Subject: Robot car with an arm for our school catalogue

Hello,

We sell teaching kits to schools from a catalogue, and teachers keep asking for a vehicle that can fetch things as well as drive. Please design a four-wheel-drive robot car with a small arm and gripper. We expect to sell 300 a year, and the parts should cost us no more than €90 a kit.

The standard exercise is to drive up to a 20 mm block weighing 20 g, pick it off the floor and carry it away. The arm must hold that weight up to 200 mm out from the axis it swings about, ahead or to either side, without the car tipping. The block has to stay level within 5 degrees as the arm moves, without pupils writing code for it. Beginners aim badly, so the gripper should open to 45 mm.

The car must turn on the spot on a smooth classroom floor, and needs 10 mm clear beneath it for mat edges. Pupils will drive it into a wall and hold it there. That must not burn anything out.

With the arm parked, it has to fit a storage box of 470 x 180 x 220 mm inside, and weigh under 1 kg. It is used indoors, in the dry.

It runs at 7.4 V from two 18650 cells (18.4 x 65 mm), which schools already charge. A teacher must be able to change them without taking the top apart, and one switch must cut every drive. Our lessons are written for the 8-bit Nano module and for tablets over serial Bluetooth, so please keep both.

Pupils build the kit with screwdrivers and small spanners. We can do soldering, crimping and hot work before packing. Later they bolt on their own sensors with M3 screws, so leave places for those.

Kind regards

## Design

## What a 20 g block asks of a small arm

The block weighs only 0.2 N, so the arm mostly carries itself. I estimate 30 g for the gripper with its servo, 13 g for the forearm and 22 g for the upper arm. These masses are still to be weighed.

A 9 g hobby servo gives 0.17 N m at stall. I allow half of that, 0.085 N m, for holding. Metal-geared servos would give more margin, but the €90 aim speaks for the cheap ones, so the layout has to fit them.

| Choice | Option | At the brief's limits | Verdict |
|---|---|---|---|
| Elbow drive | Servo at the elbow | Shoulder holds 20 g x 225 mm + 30 x 174 + 13 x 120 + 22 x 43 + 9 x 85 = 0.127 N m at full reach, and still 0.093 at 200 mm | Over 0.085, rejected |
| | Servo in the turret, with crank and rod | Shoulder holds (20 + 30 + 13) g x 85 mm + 22 x 43 = 0.062 N m | Chosen |
| Level gripper | One more servo at the wrist | Costs a servo and needs code | Rejected |
| | Levelling rods back to the turret | Level by geometry | Chosen |
| Car body | One plate | The cells fill the space between the motors; the 54 mm behind them is too short for both boards and the switch | Rejected |
| | Two decks, 30 mm apart | Motors and cells below, boards above | Chosen |

The crank halves the shoulder's load because the forearm keeps its angle while the upper arm swings. The elbow servo then holds about 0.046 N m with the forearm nearly level.

## Down to the floor, out to 200 mm

The shoulder is 101.5 mm above the floor and both links are 85 mm. At the bottom of their travel the wrist is 19.5 mm up and the jaws' underside 13.2 mm, so the 3 mm thick jaws meet the block fully. With 80 mm links the underside stops at 18 mm, and only 2 mm of jaw touches the block.

At full reach the gripping point is 15 + 85 + 79 + 61 = 240 mm from the swing axis.

The two arm servos face each other on the shoulder's axis. Their horns leave 29 mm for the crank, drive rod, left forearm link and upper arm. The upper arm is two plates joined by a web. Its left plate turns on a support in the middle of the turret, so the right servo's shaft does not carry the arm alone.

Pivots are M3 screws, free in a 3.2 mm hole and forming their own thread in a 2.6 mm hole in the next plate. They are turned home and a quarter turn back, which frees 0.125 mm.

## The turret leans on a servo shaft

The base servo carries the turret directly. At full reach the tipping moment on its shaft is about 0.13 N m. A bearing ring would take this better, but it adds cost and parts. Instead, the turret's cross plates hang 0.5 mm above the base plate. At 29 mm from the axis they land after 1° of tilt, so a bump does not go on into the servo.

The whole car is safer. With the arm straight ahead, about 21,000 g mm lie in front of the front axle and 50,000 g mm behind it. To the side, 20 x 172 + 30 x 121 + 13 x 67 = 8,000 g mm stand against over 50,000.

## One servo for two jaws

A 23 mm lever and a 27 mm link turn the left jaw, and gear teeth at the roots turn the right one. About 35° of servo travel opens the tips from shut to 51 mm. At 0.085 N m each jaw presses with 0.085 x 0.93 / 2 / 0.034 = 1.16 N. Two such jaws hold 0.2 N with a friction coefficient of only 0.09. The pads are angled by 15°, so that they stand parallel on a 20 mm block.

## Turning by skidding

All four wheels are driven, and each side turns together. On a floor with an assumed friction of 0.6, each tyre must push at most 0.6 x 2.3 N x 58 / 67.5 = 1.2 N, or 0.039 N m at a 33 mm radius. The 48:1 gearmotors give 0.04 N m rated and 0.05 N m stalled behind the bridge. On an assumed friction that is too close to call; if the test fails, the gearing must be slower.

## Flat sheet for nearly everything

| Pieces | Material | Process |
|---|---|---|
| Decks, motor brackets, hatch, cover, base, turret, arm, gripper, spacers | 3 mm acrylic | Laser cutting |
| Encoder discs | 2 mm acetal | Laser cutting |
| Controller board | FR4 | Circuit board making |
| Motors, wheels, servos, bridge, fasteners | Various | Bought |

The cost aim decides this. A simple mould at an assumed €5,000 adds €17 to each of the first 300 kits, for one piece. Laser cutting needs no tool. Aluminium of 3 mm would add about 0.2 kg in the decks and 0.07 kg in the cover, which breaks the 1 kg limit. At 2 mm it would still add about 0.1 kg and break it, and it needs tapped threads and insulation under the boards.

The process gives flat pieces only. Depth therefore comes from tabs with 0.2 mm play and from T-slots that hold a nut. The discs are acetal because they are pressed on a shaft 0.1 mm larger than their hole.

## Cells, stalls and leads

Two cells in series give 7.4 V. They lie between the motors on a hatch that comes down after two screws. The rocker switch breaks the plus lead, ahead of every drive.

Stalled on full cells, 3.9 V reach two 4 ohm motors in parallel on each side: 1.95 A on a channel rated for 2 A. A shunt lets the controller cut the motors after 1 s over 3.2 A in total, or at a 30 s mean over 1.8 A. A 5 V, 3 A converter feeds the servos, which draw 4 x 0.65 = 2.6 A if all stall. The two power plugs differ, so they cannot be swapped.

The gripper's lead follows the forearm and is woven through the upper arm's web. The three arm leads join 500 mm extensions on the turret's floor. These make a slack half turn round the base servo before they drop through the deck.

## Order of building, and getting back in

1. Melt two inserts into the lower deck. Clamp each gearmotor between two brackets, and fit the standoffs.
2. Fit the base servo, switch and boards to the upper deck, and screw it down.
3. Close the battery hatch from below.
4. Build the turret round the upper arm; the left forearm link goes in before the left wall. Then add the remaining links and rods and the gripper.
5. Hook in the cover's sides, plug in the leads, screw on the roof and press on the wheels.

Two screws free the roof, and then every plug on the board can be reached.

## Check against the brief

| Target | Verdict |
|---|---|
| 20 mm block off the floor | Met: jaws' underside at 13.2 mm |
| 20 g at 200 mm | Arm servos met by estimate: 0.062 N m of 0.085, at up to 240 mm. The base servo's bearing is to be tested |
| No tipping | Met by estimate, factor 2 |
| Level within 5° | To be tested: I expect about 2° of droop, and 3 to 4° at the floor, plus up to 1° of turret tilt, which leaves no margin |
| Jaws open 45 mm | Met at the tips, where the block enters: 51 mm |
| Turns on the spot | To be tested |
| 10 mm clear beneath | Met: 12.7 mm under the holder's screws, arm raised |
| Held against a wall | Missed with the arm ahead: the jaws touch first, and 4 x 0.6 x 2.3 N x 60 mm = 0.33 N m overloads both arm servos. A bumper ahead of the jaws is needed, high enough to pass over the block; the motors' cut-out is to be tested |
| Box 470 x 180 x 220 mm | Met: 418 x 161 x 191 mm, which leaves 52 mm of length for the bumper |
| Under 1 kg | To be weighed: the parts and leads add up to about 0.95 kg, above the first estimate of 820 g and without the Nano, converter and bumper. Over 1 kg, the cover must be lightened |
| Two 18650 cells, 7.4 V, easy change | Met: two screws from below |
| One switch | Met: the rocker in the plus lead |
| Nano and Bluetooth | Bluetooth met: the radio is a serial module. The Nano, converter, fuse and shunt aren't in the model yet, and must be placed on the controller board |
| Built with hand tools | Met only if the servo horns and their pilot holes are also drilled before packing, besides the soldering, crimping and inserts; the buyer has yet to agree to drilling |
| Places for M3 sensors | Met: holes and slots round both decks |
| Indoor use | Met: in the dry, unsealed motors and servos are enough |
| €90 in parts | Not costed; served by flat sheet, no moulds and hobby drives. A priced parts list is due before release |

These weak spots stay open:

- Play in the pivots causes the droop: closer holes are needed.
- The base servo's plastic bearing takes the tipping moment. If it wears, a bearing ring must go in.
- The arm has no hard stops. The controller's code, to be proven before release, must keep shoulder and elbow within 65° of each other, and hold the elbow up when the arm is turned far to the side.
- The tips of the gripper lever's screws pass only 3.2 mm above the floor, less with droop. The arm must stop 3 mm higher, where the jaws still meet the block fully.
- The servo collars crack if their screws are overtightened. The instructions must say: a quarter turn past touching.

design.py (build123d, millimetres) builds the pieces and their assembly, and ends with product, the parts list, where each made piece names the folder of its shop programs. Its other words: bodies: what moves as one, the first standing still; joins: how the copies of a body hold; joints: a tree, each at 0 in the pose drawn; loops: pins that close a linkage; couples: gears, screws, belts and cables; rolls: how it runs on the floor; cables: drawn only; order: each copy with the way it comes from, and how far; show: about six seconds of the product at work; along: threaded on before the wire is fixed; yearly: how many are made in a year; spec: the ratings, loads, sizes and flows of such a product; drives: what moves each axis; tools: tool points with their payload. Part 1 of 2:

FILE: design.py
"""Four-wheel-drive robot car with a four-servo parallel-link arm. It heads toward -x; its left side is -y."""
import math

from build123d import *


# Sheet, screws and fits
SHEET = 3
PLAY = 0.2                      # a tab in its slot
GAP = 0.25                      # between pieces that pass each other
SNUG, HEAD_GAP = 0.03, 0.1      # between the plates of a pivot, and under its screw's head: the screw is turned home and a quarter turn back
FREE_D, TAP_D = 3.2, 2.6        # M3 turns in the one and forms its thread in the other, whose grip keeps a pivot set
TAP_EDGE = 4.5                  # from the middle of a formed thread to a free edge
NUT_AF, NUT_H = 5.5, 2.4        # ISO 4032 M3; screws with nuts are tightened to 0.15 N m
INSERT_D = 4                    # brass heat-set insert M3
NUT_DEPTH = 3.5                 # from a plate's edge to its captive nut
SPACER_D = 7.5

# TT gearmotor 48:1, its sizes taken along the motor from the output shaft
BOX_H, BOX_W, BOX_NOSE, BOX_END = 22.5, 18.8, 11.2, 25.8
NECK_W, NECK_END = 17.2, 37
CAN_D, CAN_W, CAN_START, CAN_END, MOTOR_END = 20, 15.2, 28, 47, 53
BOLT_X, BOLT_PITCH = 20.6, 17.5
SHAFT_D, SHAFT_FLATS, SHAFT_L = 5.4, 3.6, 36.8
TAG_X, TAG_Y, TAG_H = 49, 5.5, 2

# TT wheels, which are sold with their tyres on
TYRE_D, TYRE_W, TYRE_WALL, TREAD, TREAD_BLOCKS = 66, 26, 2.8, 0.8, 24
RIM_D, FLANGE_D, FLANGE_T, RIM_WALL = 48.5, 52, 1.5, 1.9
TYRE_STRETCH = 1.2  # the beads are 2.5% under the rim
WINDOW_D, DISH_D, CAP_D, BOSS_D, BOSS_OUT = 43, 19, 10.5, 11.25, 4
SPOKES, SPOKE_TIP, SPOKE_ROOT_R, SPOKE_T = 5, 6, 11.2, 2
SPOKE_FACE = TYRE_W - 1
SOCKET_D, SOCKET_DEPTH = 5.3, 6.5  # the TT shaft's seat
DRAFT = 1
DISC_D, DISC_T, DISC_SLOTS, DISC_Y = 25, 2, 20, 22.5

# Chassis
AXLE_X, AXLE_Z = 58, TYRE_D / 2
DECK_L, DECK_W, WAIST_W, RECESS_X, WING_W = 256, 149, 102, 93.5, 35
NOSE_CORNER, HORN_R = (117.5, 52), 40
STANDOFF_L, STANDOFF_AF, STUD_L, STANDOFF_TAP = 30, 5, 6, 8
LOWER_TOP = AXLE_Z - (BOLT_PITCH + NUT_AF) / 2  # each motor's lower nut lies flat on the deck, which keeps it from turning
LOWER_Z = LOWER_TOP - SHEET
UPPER_Z = LOWER_TOP + STANDOFF_L
DECK_TOP = UPPER_Z + SHEET
MOTOR_Y = WAIST_W / 2 - SHEET - BOX_W / 2
WHEEL_Y = MOTOR_Y + SHAFT_L / 2 - SOCKET_DEPTH + BOSS_OUT
BRACKET_X, BRACKET_W, BRACKET_HEAD, BRACKET_EDGE = AXLE_X - BOLT_X, 12, 18, 4.5
BRACKET_YS = (MOTOR_Y - (BOX_W + SHEET) / 2, MOTOR_Y + (BOX_W + SHEET) / 2)
SIDES = (-1, 1)
CORNERS = [(end, side) for end in SIDES for side in SIDES]
WHEEL_NAMES = ["front left wheel", "front right wheel", "rear left wheel", "rear right wheel"]
WHEEL_TURNS = (0, 20, 33, 50)
STANDOFFS = [(99 * end, WAIST_W / 2 * side) for end, side in CORNERS] + [(0, 57 * side) for side in SIDES]
END_SLOT_X, END_SLOT_W, PORT_X, PORT_D = 115, 4, 97.5, 19

# Cover
COVER_X, COVER_L, COVER_W, COVER_H, ROOF_W = 29, 100, 76, 40, 80
WALL_Y = (COVER_W - SHEET) / 2
HOOKS, HOOK_NECK, HOOK_SLIDE, HOOK_H, HOOK_PLAY = (-36, 42), 8, 13, 4, 0.3  # front faces of the hooks' necks
FINGER_ROOT, FINGER_L, FINGER_H = 15, 25, 2.5
BARB, BARB_L, BARB_IN, BARB_OUT = 1, 5.2, 25, 60  # its height in the deck, its opening's length and its flanks' angles
FINGER_TIP = FINGER_ROOT - FINGER_L

# Electrics
SWITCH_X, SWITCH_HOLE = 96, (19.2, 12.9)  # KCD1 rocker's panel cut-out
HOLDER, HOLDER_FLOOR, HOLDER_SCREW_X, CELL_D, CELL_L, CELL_Y = (77, 40, 15), 2.2, 26, 18.4, 65, 9.5
CELL_Z = HOLDER_FLOOR + CELL_D / 2
BAY, HATCH, HATCH_SCREW_X = (80, 41), (112, 44), 51  # the holder comes down through the lower deck on its hatch
PCB_T, PCB_Z = 1.6, DECK_TOP + SHEET
BRIDGE_X, BRIDGE_W, BRIDGE_PITCH = 4.5, 43, 37  # L298N module
TERMINAL_PITCH, TERMINAL_W, TERMINAL_H, TERMINAL_MOUTH, TERMINAL_FLOOR = 5, 7.5, 10, 3.5, 1.75
OUT_TERMINAL, IN_TERMINAL, LOGIC_HEADER, LOGIC_HEADER_H = (-5, 17.5), (-17.5, 7.6), (-18.5, -7.5), 12
BOARD_X, BOARD_L, BOARD_W, BOARD_EDGE = 52, 50, 64, 4
BOARD_HOLES = [(end * (BOARD_L / 2 - BOARD_EDGE), side * (BOARD_W / 2 - BOARD_EDGE)) for end, side in CORNERS]
BRIDGE_HOLES = [(end * BRIDGE_PITCH / 2, side * BRIDGE_PITCH / 2) for end, side in CORNERS]
PCB_SCREWS = [(BRIDGE_X + x, y) for x, y in BRIDGE_HOLES] + [(BOARD_X + x, y) for x, y in BOARD_HOLES]
SOCKET_SIZES = {  # poles, pitch, length, width, height and the plug's height: JST VH, Micro-Fit, JST XH twice, and a shrouded servo header
    "Power": (2, 3.96, 7.9, 8.5, 9.4, 13), "Bridge": (2, 3, 9.7, 4.4, 9.9, 14), "Logic": (6, 2.5, 17.4, 5.8, 7, 8), "Radio": (4, 2.5, 12.4, 5.8, 7, 8),
    "Servo": (3, 2.54, 8.4, 4.4, 7, 14)}
SOCKET_KIND = {"battery": "Power", "bridge supply": "Bridge", "bridge logic": "Logic", "radio": "Radio", **{f"servo {k}": "Servo" for k in range(1, 5)}}
SOCKETS = {"battery": (18.5, 15), "bridge supply": (-19, 15), "bridge logic": (-13.5, -12.5), "radio": (3, -12.5),
           **{f"servo {k}": (8.7 * (k - 2.5), -27.5) for k in range(1, 5)}}  # on the controller board
SOCKET_WALL, SOCKET_FLOOR = 0.7, 2
COUPLING_X, COUPLING_YS = -4, (18.5, -18.5, 6.5)  # sockets of the shoulder's, elbow's and gripper's extension leads, on the turret's floor
COUPLING_MOUTH, COUPLING_TAIL, TAPE = 11, -10, 1
SWITCH_TAG, SWITCH_TAG_X, SWITCH_DEPTH = (0.8, 4.8, 6), 3.5, 11
FLAG, FLAG_BARREL, FLAG_REACH = (3.6, 7.4, 10), 3.4, 9  # push-on receptacles for the switch's tags
RADIO, RADIO_AT = (37, 16), (5, -COVER_W / 2 + SHEET, 84)  # HC-06 module
LEAD_SLOT_Y, DECK_PORT_X = 27, -37
PLUG_PORT, PLUG_PORT_X = (12, 10), 15  # the battery's plug comes up here

# SG90 micro servo, its sizes taken from the shaft and from the flanges' upper face
SERVO_L, SERVO_W, SERVO_OFFSET, SERVO_SPAN, SERVO_HOLES = 23, 12.2, 5.5, 32, 28
SERVO_FLANGE, SERVO_BOTTOM, SERVO_TOP, SERVO_DOME = 2.5, -18.5, 4, 8
SPLINE_D, SPLINE_TEETH, SPLINE_TOP, JOURNAL_D = 4.8, 20, 11, 5
HORN_FACE, HORN_HOLES, HORN_PILOT, HORN_ACCESS = 12.5, (8, 14), 1.7, 5
CASE_SCREWS = [(SERVO_OFFSET + end * 9.8, side * 4.4) for end, side in CORNERS]
LEAD_EXIT = (SERVO_OFFSET - SERVO_L / 2 - 1, 0, SERVO_BOTTOM + 3)
COLLAR_L, COLLAR_W, COLLAR_R, COLLAR_SCREW = 38, 29, 10, 10.5

# Base and turret
BASE_X, BASE_D, BASE_PITCH, DIAMOND = -87, 62, 36, 41
POST_D, POST_L = 4.5, 10  # plain sleeves on the four screws set the plate's height
BASE_SCREW_L, WASHER_D, WASHER_T = 16, 7, 0.5  # a captive washer keeps each screw's tip below the face that the turret skids on
BASE_Z = DECK_TOP + POST_L
BASE_POSTS = [(end * BASE_PITCH / 2, side * BASE_PITCH / 2) for end, side in CORNERS]
BASE_PORT, BASE_PORT_X = (6, 12), 17.5  # for the arm's leads and their plugs
SKID = 0.5  # the turret's walls land on the base plate when a bump tips it by 1 degree
FLOOR_Z = BASE_Z + HORN_FACE
SHOULDER = (BASE_X - 15, 101.5)
TURRET_L, TURRET_W, TURRET_BOTTOM, TURRET_TOP = 64, 54, BASE_Z + SHEET + SKID, 115
CROWN_R = 40  # the left side's top edge arches over the collar's upper screw
INNER_Y = TURRET_W / 2 - SHEET
CROSS_X, CROSS_TOP, CROSS_SCREW_Z, CROSS_TAB, CROSS_TAB_PITCH = 27.5, 91, 80, 5, 14
FLOOR_L, FLOOR_TAB, FLOOR_TAB_X = 42, 10, 14
SUPPORT_BOTTOM, SUPPORT_TAB, SUPPORT_TAB_Z = 82, 5, 85
ARCH_W, ARCH_TOP = 7, 93
TIDY_HOLE, TIDY_D = (-65, SHOULDER[1]), 4.5

# Arm: angles are taken from +x toward +z
LINK, CRANK = 85, 36
UPPER_ANGLE, CRANK_ANGLE = 135, 44
UPPER_W, FORE_W, ROD_W, EYE_R = 12, 9, 7.5, 4
LEVEL_REAR, LEVEL_FRONT = (38, 18.5), (-11, 17.5)
WEB_FROM, WEB_TO, WEB_TAB, WEB_TABS, WEB_SCREWS = 20, 70, 6, (26, 63), (50, 39)
CRANK_Y = -TURRET_W / 2 + HORN_FACE          # each link's face toward -y
UPPER_LEFT_Y = -SHEET / 2 - SNUG - SHEET
FORE_LEFT_Y = UPPER_LEFT_Y - SNUG - SHEET
DRIVE_ROD_Y = (CRANK_Y + FORE_LEFT_Y) / 2    # it floats between the two, and takes up the sheet's tolerance
UPPER_RIGHT_Y = -CRANK_Y - SHEET
FORE_RIGHT_Y = UPPER_RIGHT_Y + 2 * SHEET + SNUG
TRIANGLE_Y = FORE_RIGHT_Y + SHEET + SNUG
WEB_W = UPPER_RIGHT_Y - UPPER_LEFT_Y - SHEET
WEB_Y = UPPER_RIGHT_Y - WEB_W / 2

# Gripper, its sizes taken from the wrist axis: x ahead, y to the left
GRIP_W = FORE_RIGHT_Y - FORE_LEFT_Y - SHEET - 2 * SNUG
GRIP_Y = FORE_RIGHT_Y - SNUG - GRIP_W / 2
GRIP_SERVO_X, GRIP_FLANGE_Z = -1, -0.25
GRIP_BACK, GRIP_STEP, GRIP_FRONT, GRIP_FRONT_W = -17.5, 6.5, 23, 27
GRIP_SCREWS = [(x, side * y) for x, y in ((-13.2, 6.3), (19.5, 8.5)) for side in SIDES]
WRIST_BACK, WRIST_FRONT, WRIST_EARS = -5, 15, (-14, 17.8)
MODULE, TEETH, PRESSURE_ANGLE, ADDENDUM, DEDENDUM, BACKLASH = 2, 10, 20, 1.6, 2.2, 0.3  # stub teeth
JAW_X, JAW_Y, JAW_L, JAW_BOSS_R = 27.5, MODULE * TEETH / 2, 38, 6
PAD_L, PAD_TOE, NOTCH_W, NOTCH_DEPTH = 10, 15, 6, 1.5  # the pads stand parallel on a 20 mm piece, and a V seats round ones
JAW_PIN_R, JAW_PIN_ANGLE, LEVER, JAW_LINK = 20, 50, 23, 27
JAW_OPEN, JAW_WIDEST = 12, 38
JAW_Z = GRIP_FLANGE_Z - 2 * SHEET - SNUG
LEVER_Z = GRIP_FLANGE_Z - HORN_FACE - SHEET
JAW_LINK_Z = LEVER_Z + SHEET + SNUG

UP, DOWN, LEFT, RIGHT, AHEAD, BACK = (0, 0, 1), (0, 0, -1), (0, -1, 0), (0, 1, 0), (-1, 0, 0), (1, 0, 0)
ON_FLOOR = (Align.CENTER, Align.CENTER, Align.MIN)


def polar(r, angle, origin=(0, 0)):
    return (origin[0] + r * math.cos(math.radians(angle)), origin[1] + r * math.sin(math.radians(angle)))


def plus(a, b):
    return (a[0] + b[0], a[1] + b[1])


def bearing(a, b):
    return math.degrees(math.atan2(b[1] - a[1], b[0] - a[0]))


def knee(a, ra, b, rb):
    """The point ra from a and rb from b, on the left of the way from a to b."""
    d = math.dist(a, b)
    return polar(ra, bearing(a, b) + math.degrees(math.acos((ra**2 + d**2 - rb**2) / (2 * ra * d))), a)


def jaw_linkage(opening):
    """The lever's end and the jaw's pin, with each jaw turned open by this angle."""
    pin = polar(JAW_PIN_R, JAW_PIN_ANGLE + opening, (JAW_X, JAW_Y))
    return knee((GRIP_SERVO_X, 0), LEVER, pin, JAW_LINK), pin


def lever_angle(opening):
    return bearing((GRIP_SERVO_X, 0), jaw_linkage(opening)[0])


ELBOW = polar(LINK, UPPER_ANGLE, SHOULDER)
WRIST = polar(-LINK, CRANK_ANGLE, ELBOW)
CRANK_END = polar(CRANK, CRANK_ANGLE, SHOULDER)
TAIL = polar(CRANK, CRANK_ANGLE, ELBOW)
ANCHOR = plus(SHOULDER, LEVEL_REAR)
TRIANGLE_REAR, TRIANGLE_FRONT = plus(ELBOW, LEVEL_REAR), plus(ELBOW, LEVEL_FRONT)
WRIST_TOP = plus(WRIST, LEVEL_FRONT)
LEVER_END, JAW_PIN = jaw_linkage(JAW_OPEN)


# ---------------------------------------------------------------- features of the sheet pieces

def holes(points, d):
    with Locations(*points):
        Circle(d / 2, mode=Mode.SUBTRACT)


def windows(points, w, h):
    with Locations(*points):
        Rectangle(w, h, mode=Mode.SUBTRACT)


def port(at, w, h, r=1.5):
    with Locations(at):
        RectangleRounded(w, h, r, mode=Mode.SUBTRACT)


def slot(a, b, width, mode=Mode.SUBTRACT):
    with Locations(((a[0] + b[0]) / 2, (a[1] + b[1]) / 2)):
        SlotCenterToCenter(math.dist(a, b), width, rotation=bearing(a, b), mode=mode)


def t_slot(edge, inward, screw_length):
    """Room for an M3 screw that comes through the mating plate, and for its captive nut."""
    depth = screw_length - SHEET + 0.5
    with Locations(Location(edge, inward)):
        Rectangle(2 * depth, FREE_D, mode=Mode.SUBTRACT)
        windows([(NUT_DEPTH + (NUT_H + PLAY) / 2, 0)], NUT_H + PLAY, NUT_AF + PLAY)


def servo_window(shaft, way=1, lead_notch=False):
    """The opening for an SG90 whose body lies toward +x (way = 1) or -x from its shaft."""
    port((shaft[0] + way * SERVO_OFFSET, shaft[1]), SERVO_L + 0.3, SERVO_W + 0.3, 0.9)
    if lead_notch:
        windows([(shaft[0] + way * LEAD_EXIT[0], shaft[1])], 3, 4.6)


def servo_seat(shaft, way=1):
    servo_window(shaft, way)
    holes([(shaft[0] + way * SERVO_OFFSET, shaft[1] + side * COLLAR_SCREW) for side in SIDES], TAP_D)


def horn_seat(pilots):
    """The way to a horn's centre screw, and the drilled pilots of its small screws."""
    Hole(HORN_ACCESS / 2)
    with Locations(*pilots):
        Hole(HORN_PILOT / 2)


def double_d(d, flats):
    with BuildSketch() as section:
        Circle(d / 2)
        Rectangle(d + 1, flats, mode=Mode.INTERSECT)
    return section.sketch


SIDE_VIEW = Plane(origin=(-SHOULDER[0], -SHOULDER[1], 0))  # for pieces drawn in the car's x and z; their origin is on the shoulder's axis
ARM_PILOTS = [(r, 0) for r in HORN_HOLES]
CROSS_ARMS = [(90 * k, HORN_HOLES[1 - k % 2]) for k in range(4)]  # the base horn's long arms lie fore and aft, where the arm's weight prises
FLOOR_PILOTS = [polar(length, angle) for angle, length in CROSS_ARMS]


# ---------------------------------------------------------------- chassis

def deck_blank():
    """What both decks share: rounded ends, wheel recesses, side wings, and the slots and holes of the rims."""
    x, y = NOSE_CORNER
    with BuildSketch() as blank:
        with BuildLine():
            ThreePointArc((x, -y), (DECK_L / 2, 0), (x, y))
            RadiusArc((x, y), (RECESS_X, DECK_W / 2), -HORN_R)
            Polyline((RECESS_X, DECK_W / 2), (RECESS_X, WAIST_W / 2), (WING_W / 2, WAIST_W / 2), (WING_W / 2, DECK_W / 2), (0, DECK_W / 2),
                     (0, -DECK_W / 2), (WING_W / 2, -DECK_W / 2), (WING_W / 2, -WAIST_W / 2), (RECESS_X, -WAIST_W / 2), (RECESS_X, -DECK_W / 2))
            RadiusArc((RECESS_X, -DECK_W / 2), (x, -y), -HORN_R)
        make_face()
        mirror(about=Plane.YZ)
        fillet([v for v in blank.vertices() if abs(v.Y) > DECK_W / 2 - 0.1 and abs(v.X) > 1], 1.5)
        for end, side in CORNERS:
            slot((114 * end, 38 * side), (101.5 * end, 63 * side), END_SLOT_W)
            holes([(123.5 * end, 7 * side), (122 * end, 22 * side), (115.7 * end, 46.5 * side), (109.3 * end, 58 * side), (7 * end, 70 * side)], FREE_D)
        holes(STANDOFFS, FREE_D)
        windows([(0, side * 49.5) for side in SIDES], 13.5, 4)
        slot((END_SLOT_X, -31), (END_SLOT_X, 31), END_SLOT_W)
    return blank.sketch


def make_lower_deck():
    with BuildPart() as deck:
        with BuildSketch():
            add(deck_blank())
            slot((-END_SLOT_X, -31), (-END_SLOT_X, 31), END_SLOT_W)
            holes([(end * PORT_X, 0) for end in SIDES], PORT_D)
            for end, count in ((-1, 4), (1, 3)):
                windows([(end * RECESS_X, side * (17 + 8 * k)) for side in SIDES for k in range(count)], 9, 4)
            for end, side in CORNERS:
                windows([(end * BRACKET_X, side * y) for y in BRACKET_YS], BRACKET_W + PLAY, SHEET + PLAY)
                # the cross for the encoder disc and its optional pickup
                windows([(end * AXLE_X, side * 22)], 21, 7)
                windows([(end * AXLE_X, side * 22)], 7, 15)
            holes([(end * AXLE_X, y) for end in SIDES for y in (-11, 0, 11)], FREE_D)
            holes([(x, side * 45.5) for x in (83.5, 89) for side in SIDES] + [(-85, -5), (-85, 5), (75, 0)], FREE_D)
            port((0, 0), *BAY)
            holes([(end * HATCH_SCREW_X, 0) for end in SIDES], INSERT_D)
        extrude(amount=SHEET)
    return deck.part


def make_hatch():
    """Carries the battery holder; two screws from below let it down to change or charge the cells."""
    with BuildPart() as hatch:
        with BuildSketch():
            RectangleRounded(*HATCH, 10)
            holes([(end * x, 0) for x in (HOLDER_SCREW_X, HATCH_SCREW_X) for end in SIDES], FREE_D)
        extrude(amount=SHEET)
    return hatch.part


def make_upper_deck():
    with BuildPart() as deck:
        with BuildSketch():
            add(deck_blank())
            with Locations((BASE_X, 0)):
                RectangleRounded(DIAMOND, DIAMOND, 1.5, rotation=45, mode=Mode.SUBTRACT)
                holes(BASE_POSTS, FREE_D)
            port((DECK_PORT_X, 0), 18, 16)
            port((PLUG_PORT_X, LEAD_SLOT_Y), *PLUG_PORT)
            windows([(SWITCH_X, 0)], *SWITCH_HOLE)
            for side in SIDES:
                # the cover's hooks, spring finger and barb: each opening's front end and length
                for x, length in (*[(root, HOOK_NECK + HOOK_SLIDE + PLAY) for root in HOOKS],
                                  (FINGER_TIP + HOOK_SLIDE, FINGER_L + HOOK_NECK + PLAY), (FINGER_TIP, BARB_L)):
                    windows([(COVER_X + x + length / 2, side * WALL_Y)], length, SHEET + PLAY)
                slot((-13, side * LEAD_SLOT_Y), (PLUG_PORT_X + 3, side * LEAD_SLOT_Y), 5)
                slot((39, side * LEAD_SLOT_Y), (65, side * LEAD_SLOT_Y), END_SLOT_W)
            holes(PCB_SCREWS, FREE_D)
            with Locations((BOARD_X, 0)), GridLocations(12, 12, 3, 3):
                Circle(FREE_D / 2, mode=Mode.SUBTRACT)
        extrude(amount=SHEET)
    return deck.part


def make_motor_bracket():
    """T bracket; the origin is level with the axle."""
    below = AXLE_Z - LOWER_Z
    top = BOLT_PITCH / 2 + BRACKET_EDGE
    with BuildPart() as bracket:
        with BuildSketch() as outline:
            with Locations((0, -below)):
                Rectangle(BRACKET_W, below + top, align=(Align.CENTER, Align.MIN))
                Rectangle(BRACKET_HEAD, BRACKET_EDGE, align=(Align.CENTER, Align.MAX))
            rows = outline.vertices().group_by(Axis.Y)
            fillet(rows[0] + rows[-1], 2)
            holes([(0, side * BOLT_PITCH / 2) for side in SIDES], FREE_D)
        extrude(amount=SHEET)
    return bracket.part


def make_encoder_disc():
    with BuildPart() as disc:
        with BuildSketch():
            Circle(DISC_D / 2)
            with PolarLocations(DISC_D / 2 - 3, DISC_SLOTS):
                Rectangle(3, 1.6, mode=Mode.SUBTRACT)
            add(double_d(SOCKET_D, SHAFT_FLATS), mode=Mode.SUBTRACT)
        extrude(amount=DISC_T)
    return disc.part


# ---------------------------------------------------------------- cover

def make_cover_side():
    """Two hooks drop through the deck and slide ahead. The barb of the spring finger between them clicks into the deck, and a pull of about 15 N frees it."""
    under, crest = -SHEET - HOOK_PLAY, BARB - SHEET
    with BuildPart() as wall:
        with BuildSketch() as outline:
            Rectangle(COVER_L, COVER_H, align=(Align.CENTER, Align.MIN))
            for root, length, height in (*[(root, HOOK_SLIDE, HOOK_H) for root in HOOKS], (FINGER_ROOT, FINGER_L, FINGER_H)):
                back, tip = root + HOOK_NECK, root - length
                Polygon((back, 0), (root, 0), (root, under), (tip + 1, under), (tip, under - 0.5), (tip, under - height), (back, under - height), align=None)
            fillet([v for v in outline.vertices() if math.dist((v.X, v.Y), (FINGER_ROOT, under)) < 0.01], 1.5)
            run_in, run_out = (1 / math.tan(math.radians(angle)) for angle in (BARB_IN, BARB_OUT))
            heel = BARB_L - PLAY / 2  # where its back meets the deck's underside
            with Locations((FINGER_TIP, 0)):
                Polygon((1, under), (heel + HOOK_PLAY * run_out, under), (heel - BARB * run_out, crest), (1 + (crest - under) * run_in, crest), align=None)
            t_slot((0, COVER_H), -90, 10)
        extrude(amount=SHEET)
    return wall.part


def make_roof():
    with BuildPart() as roof:
        with BuildSketch():
            RectangleRounded(COVER_L, ROOF_W, 1)
            holes([(0, side * WALL_Y) for side in SIDES], FREE_D)
        extrude(amount=SHEET)
    return roof.part


# ---------------------------------------------------------------- base and turret

def make_base_plate():
    with BuildPart() as plate:
        with BuildSketch():
            Circle(BASE_D / 2)
            servo_seat((0, 0), way=-1)
            holes(BASE_POSTS, TAP_D)
            port((BASE_PORT_X, 0), *BASE_PORT)
        extrude(amount=SHEET)
    return plate.part


def make_servo_collar():
    """Springs on the servo's flanges: its two screws are set by depth and not by torque, a quarter turn past touching."""
    with BuildPart() as collar:
        with BuildSketch():
            with Locations((SERVO_OFFSET, 0)):
                RectangleRounded(COLLAR_L, COLLAR_W, COLLAR_R)
                holes([(0, side * COLLAR_SCREW) for side in SIDES], FREE_D)
            servo_window((0, 0), lead_notch=True)
        extrude(amount=SHEET)
    return collar.part


def make_turret_floor():
    """It stops short of the cross plates, so that the leads and their plugs pass."""
    with BuildPart() as floor:
        with BuildSketch():
            Rectangle(FLOOR_L, 2 * INNER_Y)
            with Locations(*[(end * FLOOR_TAB_X, 0) for end in SIDES]):
                Rectangle(FLOOR_TAB, TURRET_W)
        extrude(amount=SHEET)
        horn_seat(FLOOR_PILOTS)
    return floor.part


def turret_side_openings():
    """What both sides share, drawn in the car's x and z."""
    servo_seat(SHOULDER)
    holes([TIDY_HOLE], TIDY_D)
    for end in SIDES:
        x = BASE_X + end * CROSS_X
        holes([(x, CROSS_SCREW_Z)], FREE_D)
        windows([(x, CROSS_SCREW_Z + k * CROSS_TAB_PITCH / 2) for k in SIDES], SHEET + PLAY, CROSS_TAB + PLAY)
        windows([(BASE_X + end * FLOOR_TAB_X, FLOOR_Z + SHEET / 2)], FLOOR_TAB + PLAY, SHEET + PLAY)


def make_turret_left_side():
    with BuildPart() as side:
        with BuildSketch(SIDE_VIEW):
            with Locations((BASE_X, (TURRET_TOP + TURRET_BOTTOM) / 2)):
                RectangleRounded(TURRET_L, TURRET_TOP - TURRET_BOTTOM, 3)
            x, crown = SHOULDER[0] + SERVO_OFFSET, SHOULDER[1] + COLLAR_SCREW + TAP_EDGE
            with BuildLine():
                arch = CenterArc((x, crown - CROWN_R), CROWN_R, 70, 40)
                Line(arch @ 1, arch @ 0)
            make_face()
            turret_side_openings()
        extrude(amount=SHEET)
    return side.part


def make_turret_right_side():
    """Rises at the back to the levelling rod's pivot."""
    front, back = BASE_X - TURRET_L / 2, BASE_X + TURRET_L / 2
    with BuildPart() as side:
        with BuildSketch(SIDE_VIEW) as outline:
            Polygon((front, TURRET_BOTTOM), (back, TURRET_BOTTOM), (back, TURRET_TOP), (ANCHOR[0] + 3, ANCHOR[1] + 5.5), (front, TURRET_TOP - 1), align=None)
            rows = outline.vertices().group_by(Axis.Y)
            fillet(rows[0], 3)
            fillet([v for v in outline.vertices() if v.Y > TURRET_TOP - 2], 7)
            turret_side_openings()
            holes([ANCHOR], FREE_D)
        extrude(amount=SHEET)
    return side.part


def make_cross_plate():
    """The origin is level with its screws."""
    with BuildPart() as plate:
        with BuildSketch():
            with Locations((0, (CROSS_TOP + TURRET_BOTTOM) / 2 - CROSS_SCREW_Z)):
                Rectangle(2 * INNER_Y, CROSS_TOP - TURRET_BOTTOM)
            with Locations(*[(0, k * CROSS_TAB_PITCH / 2) for k in SIDES]):
                Rectangle(TURRET_W, CROSS_TAB)
            t_slot((-INNER_Y, 0), 0, 12)
            t_slot((INNER_Y, 0), 180, 12)
            windows([(0, SUPPORT_TAB_Z - CROSS_SCREW_Z)], SHEET + PLAY, SUPPORT_TAB + PLAY)
        extrude(amount=SHEET)
    return plate.part


def make_shoulder_support():
    """Carries the upper arm's left plate."""
    front, back = BASE_X - CROSS_X + SHEET / 2, BASE_X + CROSS_X - SHEET / 2
    with BuildPart() as support:
        with BuildSketch(SIDE_VIEW):
            Polygon((front, SUPPORT_BOTTOM), (back, SUPPORT_BOTTOM), (back, CROSS_TOP), polar(7, 70, SHOULDER), polar(7, 160, SHOULDER), (front, CROSS_TOP), align=None)
            with Locations(SHOULDER):
                Circle(7)
            with Locations((BASE_X, SUPPORT_TAB_Z)):
                Rectangle(2 * CROSS_X + SHEET, SUPPORT_TAB)
            holes([SHOULDER], TAP_D)
            slot((BASE_X, SUPPORT_BOTTOM), (BASE_X, ARCH_TOP - ARCH_W / 2), ARCH_W)  # lets a driver lean in to the base horn's centre screw
        extrude(amount=SHEET)
    return support.part


# ---------------------------------------------------------------- arm

def upper_arm_blank(screw_x):
    with BuildSketch() as blank:
        slot((0, 0), (LINK, 0), UPPER_W, Mode.ADD)
        windows([(x, 0) for x in WEB_TABS], WEB_TAB + PLAY, SHEET + PLAY)
        holes([(screw_x, 0)], FREE_D)
        holes([(LINK, 0)], TAP_D)
    return blank.sketch


def make_upper_arm_left():
    with BuildPart() as plate:
        extrude(upper_arm_blank(WEB_SCREWS[0]), amount=SHEET)
        Hole(FREE_D / 2)
    return plate.part


def make_upper_arm_right():
    with BuildPart() as plate:
        extrude(upper_arm_blank(WEB_SCREWS[1]), amount=SHEET)
        horn_seat(ARM_PILOTS)
    return plate.part


def make_upper_arm_web():
    with BuildPart() as web:
        with BuildSketch():
            with Locations(((WEB_FROM + WEB_TO) / 2, 0)):
                Rectangle(WEB_TO - WEB_FROM, WEB_W)
            with Locations(*[(x, 0) for x in WEB_TABS]):
                Rectangle(WEB_TAB, WEB_W + 2 * SHEET)
            for x, side in zip(WEB_SCREWS, SIDES):
                t_slot((x, side * WEB_W / 2), -90 * side, 12)
            windows([(x, 0) for x in WEB_TABS], 8.5, 4)  # the gripper's lead is woven through these
        extrude(amount=SHEET)
    return web.part


def make_crank():
    with BuildPart() as crank:
        with BuildSketch():
            slot((0, 0), (CRANK, 0), FORE_W, Mode.ADD)
            Circle(UPPER_W / 2)
            holes([(CRANK, 0)], TAP_D)
        extrude(amount=SHEET)
        horn_seat(ARM_PILOTS)
    return crank.part


def bar(length, width, first_d, second_d):
    with BuildSketch() as outline:
        slot((0, 0), (length, 0), width, Mode.ADD)
        holes([(0, 0)], first_d)
        holes([(length, 0)], second_d)
    return outline.sketch


def make_rod():
    """Drive rod and front levelling rod: free at one end, threaded at the other."""
    with BuildPart() as rod:
        extrude(bar(LINK, ROD_W, FREE_D, TAP_D), amount=SHEET)
    return rod.part


def make_rear_rod():
    with BuildPart() as rod:
        extrude(bar(LINK, ROD_W, TAP_D, TAP_D), amount=SHEET)
    return rod.part


def make_forearm_right():
    with BuildPart() as link:
        extrude(bar(LINK, FORE_W, FREE_D, FREE_D), amount=SHEET)
    return link.part


def make_forearm_left():
    """From the wrist over the elbow to the tail that the drive rod pulls."""
    with BuildPart() as link:
        with BuildSketch():
            slot((0, 0), (LINK + CRANK, 0), FORE_W, Mode.ADD)
            with Locations((LINK, 0)):
                Circle(UPPER_W / 2)
            holes([(0, 0), (LINK, 0), (LINK + CRANK, 0)], FREE_D)
        extrude(amount=SHEET)
    return link.part


def make_triangle():
    """Three eyes, joined by hollow arcs; the origin is the elbow."""
    eyes = [((0, 0), FORE_W / 2 + 0.5), (LEVEL_FRONT, EYE_R), (LEVEL_REAR, EYE_R)]
    with BuildPart() as plate:
        with BuildSketch():
            with BuildLine():
                for (a, ra), (b, rb), hollow in zip(eyes, eyes[1:] + eyes[:1], (30, 110, 70)):
                    centre = knee(a, ra + hollow, b, rb + hollow)
                    start, stop = polar(ra, bearing(a, centre), a), polar(rb, bearing(b, centre), b)
                    Line(a, start)
                    RadiusArc(start, stop, -hollow)
                    Line(stop, b)
            make_face()
            for at, r in eyes:
                with Locations(at):
                    Circle(r)
            holes([at for at, _ in eyes], FREE_D)
        extrude(amount=SHEET)
    return plate.part


def make_spacer():
    with BuildPart() as spacer:
        Cylinder(SPACER_D / 2, SHEET, align=ON_FLOOR)
        Hole(FREE_D / 2)
    return spacer.part


# ---------------------------------------------------------------- gripper

def gripper_blank(front, screw_d, lead_notch):
    """A plate round the servo. Its slots take the wrist pieces, and a finger outside each slot traps them."""
    with BuildSketch() as blank:
        with Locations(((GRIP_BACK + front) / 2, 0)):
            RectangleRounded(front - GRIP_BACK, GRIP_W - 2 * GAP, 2)
        with Locations(((GRIP_STEP + front) / 2, 0)):
            RectangleRounded(front - GRIP_STEP, GRIP_FRONT_W, 1)
        servo_window((GRIP_SERVO_X, 0), lead_notch=lead_notch)
        windows([((WRIST_BACK + WRIST_FRONT) / 2, side * (GRIP_W - SHEET) / 2) for side in SIDES], WRIST_FRONT - WRIST_BACK + PLAY, SHEET + PLAY)
        holes(GRIP_SCREWS, screw_d)
    return blank.sketch


def make_gripper_collar():
    with BuildPart() as collar:
        extrude(gripper_blank(GRIP_FRONT, FREE_D, True), amount=SHEET)
    return collar.part


def make_jaw_plate():
    with BuildPart() as plate:
        with BuildSketch():
            add(gripper_blank(JAW_X + 1, TAP_D, False))
            slot((JAW_X, -JAW_Y), (JAW_X, JAW_Y), FORE_W, Mode.ADD)
            holes([(JAW_X, side * JAW_Y) for side in SIDES], FREE_D)
        extrude(amount=SHEET)
    return plate.part


def wrist_blank():
    """Its ears are as thick as the servo's flanges, and reach to the collar's screws, which clamp both."""
    with BuildSketch() as blank:
        with Locations(((WRIST_BACK + WRIST_FRONT) / 2, GRIP_FLANGE_Z + SERVO_FLANGE / 2)):
            RectangleRounded(WRIST_FRONT - WRIST_BACK, SERVO_FLANGE + 2 * SHEET + 2, 1)
        with Locations((WRIST_EARS[0], GRIP_FLANGE_Z)):
            Rectangle(WRIST_EARS[1] - WRIST_EARS[0], SERVO_FLANGE, align=Align.MIN)
    return blank.sketch


def make_wrist_left():
    with BuildPart() as piece:
        extrude(wrist_blank(), amount=SHEET)
        Hole(TAP_D / 2)
    return piece.part


def make_wrist_right():
    """With the arm that the front levelling rod holds."""
    eye = (-LEVEL_FRONT[0], LEVEL_FRONT[1])
    with BuildPart() as piece:
        with BuildSketch():
            add(wrist_blank())
            slot((3.5, 4), eye, ROD_W, Mode.ADD)
            holes([(0, 0), eye], TAP_D)
        extrude(amount=SHEET)
    return piece.part


def tooth():
    """One involute stub tooth, pointing along +x."""
    base = JAW_Y * math.cos(math.radians(PRESSURE_ANGLE))

    def flank(r, side):
        def involute(radius):
            roll = math.acos(base / radius)
            return math.tan(roll) - roll
        return polar(r, side * math.degrees((math.pi * MODULE - BACKLASH) / (4 * JAW_Y) + involute(JAW_Y) - involute(r)))

    radii = (base, JAW_Y + 0.3, JAW_Y + ADDENDUM)
    with BuildSketch() as outline:
        with BuildLine():
            for side in SIDES:
                ThreePointArc(*[flank(r, side) for r in radii])
                Line((0, 0), flank(base, side))
            Line(flank(radii[-1], -1), flank(radii[-1], 1))
        make_face()
    return outline.sketch


def jaw_blank(first_tooth):
    """A claw with three teeth at its root; shut, its tip lies on the gripper's middle plane."""
    pitch, face = 360 / TEETH, 0.05 - JAW_Y
    heel, notch_back, notch, notch_front = (polar(r, 180 - PAD_TOE, (JAW_L, face)) for r in (PAD_L, (PAD_L + NOTCH_W) / 2, PAD_L / 2, (PAD_L - NOTCH_W) / 2))
    with BuildSketch() as blank:
        Polygon((0, -4), (12, -2.5), (21, -3), heel, notch_back, polar(NOTCH_DEPTH, 90 - PAD_TOE, notch), notch_front, (JAW_L, face),
                (JAW_L, face + 2), (23, 4), (12, 5), (0, JAW_BOSS_R), align=None)
        fillet([v for v in blank.vertices() if 20 < v.X < 24], 8)
        fillet(blank.vertices().group_by(Axis.X)[-1].sort_by(Axis.Y)[-1], 1.5)
        Circle(JAW_BOSS_R)
        with BuildLine():
            root = CenterArc((0, 0), JAW_Y - DEDENDUM, first_tooth - 5, 355 - first_tooth)
            Polyline(root @ 1, (0, 0), root @ 0)
        make_face()
        with PolarLocations(0, 3, first_tooth, 3 * pitch):
            add(tooth())
        holes([(0, 0)], TAP_D)
    return blank.sketch


def make_driven_jaw():
    pin = polar(JAW_PIN_R, JAW_PIN_ANGLE)
    with BuildPart() as jaw:
        with BuildSketch():
            add(jaw_blank(270 - 1.5 * 360 / TEETH))
            with Locations(pin):
                Circle(EYE_R)
            Polygon((2, 3), (19, 2), polar(EYE_R, 10, pin), polar(EYE_R, 152, pin), align=None)
            holes([pin], FREE_D)
        extrude(amount=SHEET)
    return jaw.part


def make_geared_jaw():
    with BuildPart() as jaw:
        extrude(jaw_blank(270 - 360 / TEETH), amount=SHEET)
    return jaw.part


def make_gripper_lever():
    with BuildPart() as lever:
        with BuildSketch():
            slot((0, 0), (LEVER, 0), ROD_W, Mode.ADD)
            Circle(5.5)
            holes([(LEVER, 0)], TAP_D)
        extrude(amount=SHEET)
        horn_seat(ARM_PILOTS)
    return lever.part


def make_gripper_link():
    with BuildPart() as link:
        extrude(bar(JAW_LINK, ROD_W, FREE_D, TAP_D), amount=SHEET)
    return link.part


def make_controller_board():
    with BuildPart() as board:
        with BuildSketch():
            RectangleRounded(BOARD_L, BOARD_W, 2)
            holes(BOARD_HOLES, FREE_D)
            holes([plus(SOCKETS["battery"], (end * SOCKET_SIZES["Power"][1] / 2, 0)) for end in SIDES], 1.7)
        extrude(amount=PCB_T)
    return board.part


# ---------------------------------------------------------------- bought parts

def make_screw(d, length, head_d, head_h):
    """Pan head with a cross recess."""
    tip = (0.38 * d, 0.12 * d)
    with BuildPart() as screw:
        with BuildSketch(Plane.XZ):
            with BuildLine():
                Polyline((0.28 * head_d, head_h), (0, head_h), (0, -length), (tip[0], -length), (d / 2, tip[1] - length), (d / 2, 0), (head_d / 2, 0), (head_d / 2, 0.42 * head_h))
                RadiusArc((head_d / 2, 0.42 * head_h), (0.28 * head_d, head_h), -0.3 * head_d)
            make_face()
        revolve(axis=Axis.Z)
        with BuildSketch(Plane.XY.offset(head_h)):
            Rectangle(0.5 * head_d, 0.12 * head_d)
            Rectangle(0.12 * head_d, 0.5 * head_d)
        extrude(amount=-0.55 * head_h, mode=Mode.SUBTRACT)
    return screw.part


def make_base_screw():
    """ISO 10644 M3 with its captive washer, whose bearing face is at z = 0."""
    with BuildPart() as screw:
        Cylinder(WASHER_D / 2, WASHER_T, align=ON_FLOOR)
        with Locations((0, 0, WASHER_T)):
            add(make_screw(3, BASE_SCREW_L, 5.6, 2.4))
    return screw.part


def make_countersunk_screw(length):
    """ISO 10642 M3."""
    with BuildPart() as screw:
        with BuildSketch(Plane.XZ):
            Polygon((0, 0), (0, -length), (1.2, -length), (1.5, 0.3 - length), (1.5, -1.86), (3.36, 0), align=None)
        revolve(axis=Axis.Z)
        with BuildSketch():
            RegularPolygon(1, 6, major_radius=False)
        extrude(amount=-1.3, mode=Mode.SUBTRACT)
    return screw.part


def make_nut():
    with BuildPart() as nut:
        with BuildSketch():
            RegularPolygon(NUT_AF / 2, 6, major_radius=False)
        extrude(amount=NUT_H)
        with BuildSketch(Plane.XZ):
            flat, corner = NUT_AF / 2 - 0.02, NUT_AF / 2 + 0.6
            Polygon((1.5, 0), (flat, 0), (corner, 0.45), (corner, NUT_H - 0.45), (flat, NUT_H), (1.5, NUT_H), align=None)
        revolve(axis=Axis.Z, mode=Mode.INTERSECT)
    return nut.part


def make_standoff():
    with BuildPart() as standoff:
        with BuildSketch():
            RegularPolygon(STANDOFF_AF / 2, 6, major_radius=False)
        extrude(amount=STANDOFF_L)
        Cylinder(1.5, STUD_L, align=(Align.CENTER, Align.CENTER, Align.MAX))
        chamfer(standoff.faces().sort_by(Axis.Z)[0].edges(), 0.4)
        with Locations((0, 0, STANDOFF_L)):
            Hole(1.5, STANDOFF_TAP)
    return standoff.part


def make_base_post():
    with BuildPart() as post:
        Cylinder(POST_D / 2, POST_L, align=ON_FLOOR)
        Hole(FREE_D / 2)
    return post.part


def make_insert():
    with BuildPart() as insert:
        Cylinder(INSERT_D / 2, SHEET, align=(Align.CENTER, Align.CENTER, Align.MAX))
        Hole(1.5)
    return insert.part


def motor_section(d, flats, x):
    """A section of the 130 motor or of the gearbox's neck, x from the output shaft."""
    return Plane.YZ.offset(x) * double_d(d, flats)


STRAP_HOOK = (32.5, 3, 3.5)


def make_gearbox():
    """Output along z, motor toward +x."""
    with BuildPart() as box:
        with BuildSketch() as outline:
            with Locations(((BOX_END - BOX_NOSE) / 2, 0)):
                Rectangle(BOX_END + BOX_NOSE, BOX_H)
            fillet(outline.vertices().group_by(Axis.X)[0], 4)
        extrude(amount=BOX_W / 2, both=True)
        extrude(motor_section(BOX_H - 0.1, NECK_W, BOX_END), amount=NECK_END - BOX_END)
        extrude(motor_section(CAN_D, CAN_W, CAN_START), amount=NECK_END, mode=Mode.SUBTRACT)
        with Locations((-BOX_NOSE - 2.5, 0)):
            Box(5, 5, 2.5)
            Hole(1)
        with Locations((STRAP_HOOK[0], 0, NECK_W / 2 + 0.7), (STRAP_HOOK[0], 0, -NECK_W / 2 - 0.7)):
            Box(*STRAP_HOOK[1:], 1.4)
        with Locations((11, 0, BOX_W / 2)):
            Cylinder(2, 1.8, align=ON_FLOOR)
        Hole(SHAFT_D / 2 + 0.05)
        with Locations(*[(BOLT_X, side * BOLT_PITCH / 2) for side in SIDES]):
            Hole(1.55)
    return box.part


def make_motor_can():
    with BuildPart() as can:
        extrude(motor_section(CAN_D, CAN_W, CAN_START), amount=CAN_END - CAN_START)
    return can.part


def make_motor_cap():
    with BuildPart() as cap:
        extrude(motor_section(CAN_D, CAN_W, CAN_END), amount=MOTOR_END - CAN_END - 1.5)
        chamfer(cap.faces().sort_by(Axis.X)[-1].edges(), 0.8)
        extrude(motor_section(10, 8, CAN_END), amount=MOTOR_END - CAN_END)
        with Locations(*[(TAG_X, side * TAG_Y, -(CAN_W + TAG_H) / 2) for side in SIDES]):
            Box(2, 1, TAG_H)
    return cap.part


def make_motor_strap():
    thick, width = 0.8, 8
    with BuildPart() as strap:
        with BuildSketch(Plane.XZ) as loop:
            with Locations((CAN_START + 1, 0)):
                Rectangle(MOTOR_END - CAN_START - 1 + thick, NECK_W + 2 * thick, align=(Align.MIN, Align.CENTER))
                fillet(loop.vertices().group_by(Axis.X)[-1], 2.2)
                Rectangle(MOTOR_END - CAN_START - 1, NECK_W, align=(Align.MIN, Align.CENTER), mode=Mode.SUBTRACT)
            fillet([v for v in loop.vertices() if abs(v.X - MOTOR_END) < 0.01], 2.2 - thick)
        extrude(amount=width / 2, both=True)
        with Locations((STRAP_HOOK[0], 0)):
            Box(*STRAP_HOOK[1:], 2 * NECK_W, mode=Mode.SUBTRACT)
    return strap.part


def make_motor_shaft():
    with BuildPart() as shaft:
        extrude(double_d(SHAFT_D, SHAFT_FLATS), amount=SHAFT_L / 2, both=True)
        ends = shaft.faces().sort_by(Axis.Z)
        chamfer(ends[0].edges() + ends[-1].edges(), 0.3)
        Cylinder(SHAFT_D / 2, BOX_W + 2)
    return shaft.part


SPOKE_BACK = SPOKE_FACE - SPOKE_T
DISH_FLOOR = SPOKE_FACE - 3.5

def make_hub():
    """Five-spoke hub; z = 0 is the inner flange's back."""
    rim, flange, inside = RIM_D / 2, FLANGE_D / 2, RIM_D / 2 - RIM_WALL
    lean = math.tan(math.radians(DRAFT))
    dish, cap, boss = DISH_D / 2, CAP_D / 2, BOSS_D / 2
    with BuildPart() as hub:
        with BuildSketch(Plane.XZ):  # rim with its two flanges and the ledge that the spokes end on
            Polygon((inside + 0.3, 0), (flange, 0), (flange, FLANGE_T), (rim, FLANGE_T), (rim, TYRE_W - FLANGE_T), (flange, TYRE_W - FLANGE_T),
                    (flange, TYRE_W - 0.5), (flange - 0.5, TYRE_W), (inside + 1.2, TYRE_W), (inside + 0.6, SPOKE_FACE - 0.5), (WINDOW_D / 2 + 0.2, SPOKE_FACE - 0.5),
                    (WINDOW_D / 2, SPOKE_BACK), (inside + 0.3 - lean * SPOKE_BACK, SPOKE_BACK), align=None)
        revolve(axis=Axis.Z)
        with BuildSketch(Plane.XY.offset(SPOKE_BACK)) as star:
            corners = []
            for k in range(SPOKES):
                angle = 360 / SPOKES * k
                tip = polar(inside + 0.9, angle)
                corners += [polar(SPOKE_TIP / 2, angle - 90, tip), polar(SPOKE_TIP / 2, angle + 90, tip), polar(SPOKE_ROOT_R, angle + 180 / SPOKES)]
            Polygon(*corners, align=None)
            fillet([v for v in star.vertices() if math.hypot(v.X, v.Y) < SPOKE_ROOT_R + 0.1], 3)
            Circle(dish, mode=Mode.SUBTRACT)
        extrude(amount=SPOKE_T)
        with Locations((0, 0, SPOKE_FACE)), PolarLocations(16, SPOKES):
            Cone(0.9, 0.6, 0.4, align=ON_FLOOR)
        with BuildSketch(Plane.XZ):  # dish, cap and boss
            floor = DISH_FLOOR - SPOKE_T
            Polygon((0, -BOSS_OUT), (boss - lean * (floor + BOSS_OUT), -BOSS_OUT), (boss, floor), (dish + 0.2, floor), (dish + 1.2, SPOKE_BACK), (dish + 0.3, SPOKE_FACE),
                    (dish, SPOKE_FACE), (dish - 1.3, DISH_FLOOR), (cap, DISH_FLOOR), (cap - 0.4, TYRE_W - 0.8), (cap - 1.2, TYRE_W), (0, TYRE_W), align=None)
        revolve(axis=Axis.Z)
        # seat for the TT gearmotor's shaft, with a lead-in and a shoulder, cored on up to the cap
        mouth, shoulder = Plane.XY.offset(-BOSS_OUT), Plane.XY.offset(SOCKET_DEPTH - BOSS_OUT)
        extrude(mouth * double_d(SOCKET_D, SHAFT_FLATS), amount=SOCKET_DEPTH, mode=Mode.SUBTRACT)
        chamfer(hub.faces().sort_by(Axis.Z)[0].inner_wires()[0].edges(), 0.4)
        with BuildSketch(shoulder):
            Circle(SHAFT_FLATS / 2 - 0.05)
        extrude(amount=TYRE_W - SPOKE_T - shoulder.origin.Z, taper=0.5, mode=Mode.SUBTRACT)
    return hub.part


def tyre_section(inset, bead_r):
    """The tyre's cross-section, inset from its outside, down to the radius bead_r."""
    r, half, seat = TYRE_D / 2 - inset, TYRE_W / 2 - inset, TYRE_W / 2 - FLANGE_T - inset
    lip = FLANGE_D / 2 + 0.1
    with BuildSketch(Plane.XZ) as section:
        with BuildLine():
            if inset:
                Polyline((lip, -half), (bead_r, -half), (bead_r, half), (lip, half))
            else:
                Polyline((lip, -half), (lip, -seat), (bead_r, -seat), (bead_r, seat), (lip, seat), (lip, half))
            Line((lip, half), (r - 4, half))
            ThreePointArc((r - 4, half), (r - 1.7, half - 0.9), (r - 0.6, half - 3.2))
            ThreePointArc((r - 0.6, half - 3.2), (r, 0), (r - 0.6, 3.2 - half))
            ThreePointArc((r - 0.6, 3.2 - half), (r - 1.7, 0.9 - half), (r - 4, -half))
            Line((r - 4, -half), (lip, -half))
        make_face()
    return section.sketch


def tyre_hollow():
    r, half = TYRE_D / 2 - TYRE_WALL, TYRE_W / 2 - FLANGE_T - 2.4
    with BuildPart() as hollow:
        with BuildSketch(Plane.XZ):
            with BuildLine():
                Polyline((r - 2.2, -half), (0, -half), (0, half), (r - 2.2, half))
                ThreePointArc((r - 2.2, half), (r - 1, half - 0.5), (r - 0.4, half - 1.6))
                ThreePointArc((r - 0.4, half - 1.6), (r, 0), (r - 0.4, 1.6 - half))
                ThreePointArc((r - 0.4, 1.6 - half), (r - 1, 0.5 - half), (r - 2.2, -half))
            make_face()
        revolve(axis=Axis.Z)
    return hollow.part


def make_tyre():
    """Hollow tyre with a chevron tread; z = 0 is its middle plane."""
    with BuildPart() as grooves:
        for side in SIDES:
            with BuildSketch(Plane.YZ.offset(TYRE_D / 2 - 3.5)):
                Polygon(*[(y, side * z) for y, z in ((-4.2, -0.8), (-2.7, -0.8), (0.9, 6.5), (0.9, 14), (-0.7, 14), (-0.7, 6.8))][::side], align=None)
            groove = extrude(amount=5, dir=(1, 0, 0), mode=Mode.PRIVATE)
            with PolarLocations(0, TREAD_BLOCKS, start_angle=side * 90 / TREAD_BLOCKS):
                add(groove)
        with BuildSketch(Plane.XZ), Locations(*[(TYRE_D / 2, side * 5) for side in SIDES]):
            Rectangle(4, 1.1)
        revolve(axis=Axis.Z)
        revolve(tyre_section(TREAD, RIM_D / 2), Axis.Z, mode=Mode.SUBTRACT)
    with BuildPart() as tyre:
        revolve(tyre_section(0, (RIM_D - TYRE_STRETCH) / 2), Axis.Z)
        add(tyre_hollow(), mode=Mode.SUBTRACT)
        add(grooves.part, mode=Mode.SUBTRACT)
    return tyre.part


def make_servo_case():
    with BuildPart() as case:
        with BuildSketch(Plane.XY.offset(SERVO_BOTTOM)), Locations((SERVO_OFFSET, 0)):
            RectangleRounded(SERVO_L, SERVO_W, 0.8)
        extrude(amount=SERVO_TOP - SERVO_BOTTOM)
        with BuildSketch(), Locations((SERVO_OFFSET, 0)):
            RectangleRounded(SERVO_SPAN, SERVO_W, 0.8)
            holes([(end * SERVO_HOLES / 2, 0) for end in SIDES], 2)
            windows([(end * (SERVO_HOLES / 2 + 1.5), 0) for end in SIDES], 3, 1.1)
        extrude(amount=-SERVO_FLANGE)
        with BuildSketch(Plane.XY.offset(SERVO_TOP)):
            Circle(5.8)
            with Locations((6, 0)):
                Circle(2.8)
        extrude(amount=SERVO_DOME - SERVO_TOP)
        for z in (SERVO_BOTTOM + 4.5, -SERVO_FLANGE - 1):  # seams between the three parts of the case
            with BuildSketch(Plane.XY.offset(z)), Locations((SERVO_OFFSET, 0)):
                Rectangle(SERVO_L + 1, SERVO_W + 1)
                RectangleRounded(SERVO_L - 0.4, SERVO_W - 0.4, 0.6, mode=Mode.SUBTRACT)
            extrude(amount=0.3, mode=Mode.SUBTRACT)
        with Locations((LEAD_EXIT[0] + 1, 0, LEAD_EXIT[2])):
            Box(2, 4, 1.6)
        with Locations((0, 0, SERVO_DOME)):
            Hole(JOURNAL_D / 2 + 0.03, SERVO_DOME)
        with Locations(*[(x, y, SERVO_BOTTOM) for x, y in CASE_SCREWS]):
            Cylinder(1.2, 0.8, align=ON_FLOOR, mode=Mode.SUBTRACT)
            Cylinder(0.6, 6.8, align=ON_FLOOR, mode=Mode.SUBTRACT)
    return case.part


def spline():
    """The SG90's output spline."""
    with BuildSketch() as section:
        Polygon(*[polar(SPLINE_D / 2 - 0.25 * (k % 2), 180 / SPLINE_TEETH * k) for k in range(2 * SPLINE_TEETH)], align=None)
    return Plane.XY.offset(SERVO_DOME + 0.3) * section.sketch


def make_servo_output():
    with BuildPart() as output:
        Cylinder(JOURNAL_D / 2, SERVO_DOME + 0.3, align=ON_FLOOR)
        extrude(spline(), amount=SPLINE_TOP - SERVO_DOME - 0.3)
        with Locations((0, 0, SPLINE_TOP)):
            Hole(1, 5)
    return output.part


def make_horn(arms):
    """The SG90's own horn, its screw holes opened to 2.3 at assembly; arms lists each arm's direction and length."""
    with BuildPart() as horn:
        with BuildSketch(Plane.XY.offset(SPLINE_TOP)):
            for angle, length in arms:
                with Locations(Rot(0, 0, angle)):
                    Polygon((0, -3), (length, -2.2), (length, 2.2), (0, 3), align=None)
                    with Locations((length, 0)):
                        Circle(2.2)
                    holes([(r, 0) for r in HORN_HOLES if r <= length], 2.3)
                    holes([(r - 3, 0) for r in HORN_HOLES if r <= length], 1)
        extrude(amount=HORN_FACE - SPLINE_TOP)
        with Locations((0, 0, SERVO_DOME + 0.3)):
            Cylinder(3.5, HORN_FACE - SERVO_DOME - 0.3, align=ON_FLOOR)
        extrude(spline(), amount=SPLINE_TOP - SERVO_DOME - 0.3, mode=Mode.SUBTRACT)
        Hole(1.1)
    return horn.part


def make_cell():
    with BuildPart() as cell:
        Cylinder(CELL_D / 2, CELL_L - 1.2, align=ON_FLOOR)
        chamfer(cell.edges().filter_by(GeomType.CIRCLE), 0.4)
        Cylinder(3.3, CELL_L, align=ON_FLOOR)
    return cell.part


def make_battery_holder():
    """Two 18650 bays in series."""
    length, width, height = HOLDER
    with BuildPart() as holder:
        Box(length, width, height, align=ON_FLOOR)
        with Locations((0, 0, HOLDER_FLOOR)):
            Box(length - 4, 2 * CELL_Y + CELL_D, height, align=ON_FLOOR, mode=Mode.SUBTRACT)
        for end, side in CORNERS:
            with BuildSketch(Plane.YZ.offset(end * CELL_L / 2)), Locations((side * CELL_Y, CELL_Z)):
                Circle(3.5)
            extrude(amount=end * (length - CELL_L - 2) / 2)
        with Locations(*[(end * HOLDER_SCREW_X, 0) for end in SIDES]), Locations((0, 0, HOLDER_FLOOR)):
            CounterSinkHole(FREE_D / 2, 3.36, HOLDER_FLOOR, counter_sink_angle=90)
    return holder.part


def make_switch():
    with BuildPart() as switch:
        Box(21, 15, 2, align=ON_FLOOR)
        with Locations((0, 0, -SWITCH_DEPTH)):
            Box(19, 12.7, SWITCH_DEPTH, align=ON_FLOOR)
        with BuildSketch(Plane.XZ):
            Polygon((-8.3, 2), (8.3, 2), (8.3, 5.1), (0, 3.6), (-8.3, 3.1), align=None)
        extrude(amount=5, both=True)
        with Locations(*[(end * SWITCH_TAG_X, 0, -SWITCH_DEPTH - SWITCH_TAG[2]) for end in SIDES]):
            Box(*SWITCH_TAG, align=ON_FLOOR)
    return switch.part


def make_flag():
    """Insulated flag receptacle for a 4.8 x 0.8 tag, which enters at z = 0; its wire leaves toward +y."""
    thick, wide, long = SWITCH_TAG
    with BuildPart() as flag:
        Box(*FLAG, align=(Align.CENTER, Align.CENTER, Align.MAX))
        with BuildSketch(Plane.XZ), Locations((0, FLAG[0] / 2 - FLAG[2])):
            Circle(FLAG_BARREL / 2)
        extrude(amount=-FLAG_REACH)
        Box(thick - 0.04, wide, 2 * long + 1, mode=Mode.SUBTRACT)
    return flag.part


def make_bridge_board():
    with BuildPart() as board:
        with BuildSketch():
            RectangleRounded(BRIDGE_W, BRIDGE_W, 1.5)
            holes(BRIDGE_HOLES, FREE_D)
        extrude(amount=PCB_T)
        with Locations((-6, 6, PCB_T), (-8, -7, PCB_T)):  # capacitors
            Cylinder(3.2, 8, align=ON_FLOOR)
        with Locations((*LOGIC_HEADER, PCB_T)):
            Box(2.5, 15, LOGIC_HEADER_H, align=ON_FLOOR)
        with Locations(*[(7 + 3.2 * k, side * 16.5, PCB_T) for k in range(-1, 3) for side in SIDES]):  # flyback diodes
            Box(2.5, 4.5, 2, align=ON_FLOOR)
    return board.part


def make_bridge_heat_sink():
    """With the L298N in its Multiwatt case on its front."""
    with BuildPart() as sink:
        with BuildSketch(Plane.XY.offset(PCB_T)):
            with Locations((13.5, 0)):
                Rectangle(16, 23)
            with Locations((15, 0)), GridLocations(1, 4.4, 1, 5):
                Rectangle(14, 3.2, mode=Mode.SUBTRACT)
        extrude(amount=24)
        with Locations((3.25, 0, PCB_T)):
            Box(4.5, 20, 17.5, align=ON_FLOOR)
    return sink.part


def make_terminal(poles):
    """Screw terminal whose mouths face +x."""
    with BuildPart() as block:
        Box(TERMINAL_W, poles * TERMINAL_PITCH, TERMINAL_H, align=ON_FLOOR)
        chamfer(block.edges().filter_by(Axis.Y).group_by(Axis.Z)[-1], 1.2)
        with GridLocations(1, TERMINAL_PITCH, 1, poles):
            with Locations((0, 0, TERMINAL_H)):
                Hole(1.7, 2)
            with Locations((TERMINAL_W / 2, 0, TERMINAL_MOUTH)):
                Box(TERMINAL_W - 2 * TERMINAL_FLOOR, 3.2, 3.4, mode=Mode.SUBTRACT)
    return block.part


def plug_section(kind, tight=0):
    """With the rib that lets it in one way round only."""
    _, _, length, width, _, _ = SOCKET_SIZES[kind]
    with BuildSketch(Plane.XY.offset(SOCKET_FLOOR)) as section:
        Rectangle(length - 2 * SOCKET_WALL + tight, width - 2 * SOCKET_WALL + tight)
        with Locations((-1.2, (width - SOCKET_WALL) / 2)):
            Rectangle(1, SOCKET_WALL)
    return section.sketch


def make_socket(kind):
    _, _, length, width, height, _ = SOCKET_SIZES[kind]
    with BuildPart() as socket:
        Box(length, width, height, align=ON_FLOOR)
        extrude(plug_section(kind), amount=height, mode=Mode.SUBTRACT)
    return socket.part


def make_plug(kind):
    poles, pitch, _, _, _, height = SOCKET_SIZES[kind]
    with BuildPart() as plug:
        extrude(plug_section(kind, tight=0.06), amount=height)
        with Locations((0, 0, SOCKET_FLOOR + height)), GridLocations(pitch, 1, poles, 1):
            Box(pitch - 0.8, pitch - 0.6, 4, mode=Mode.SUBTRACT)
    return plug.part
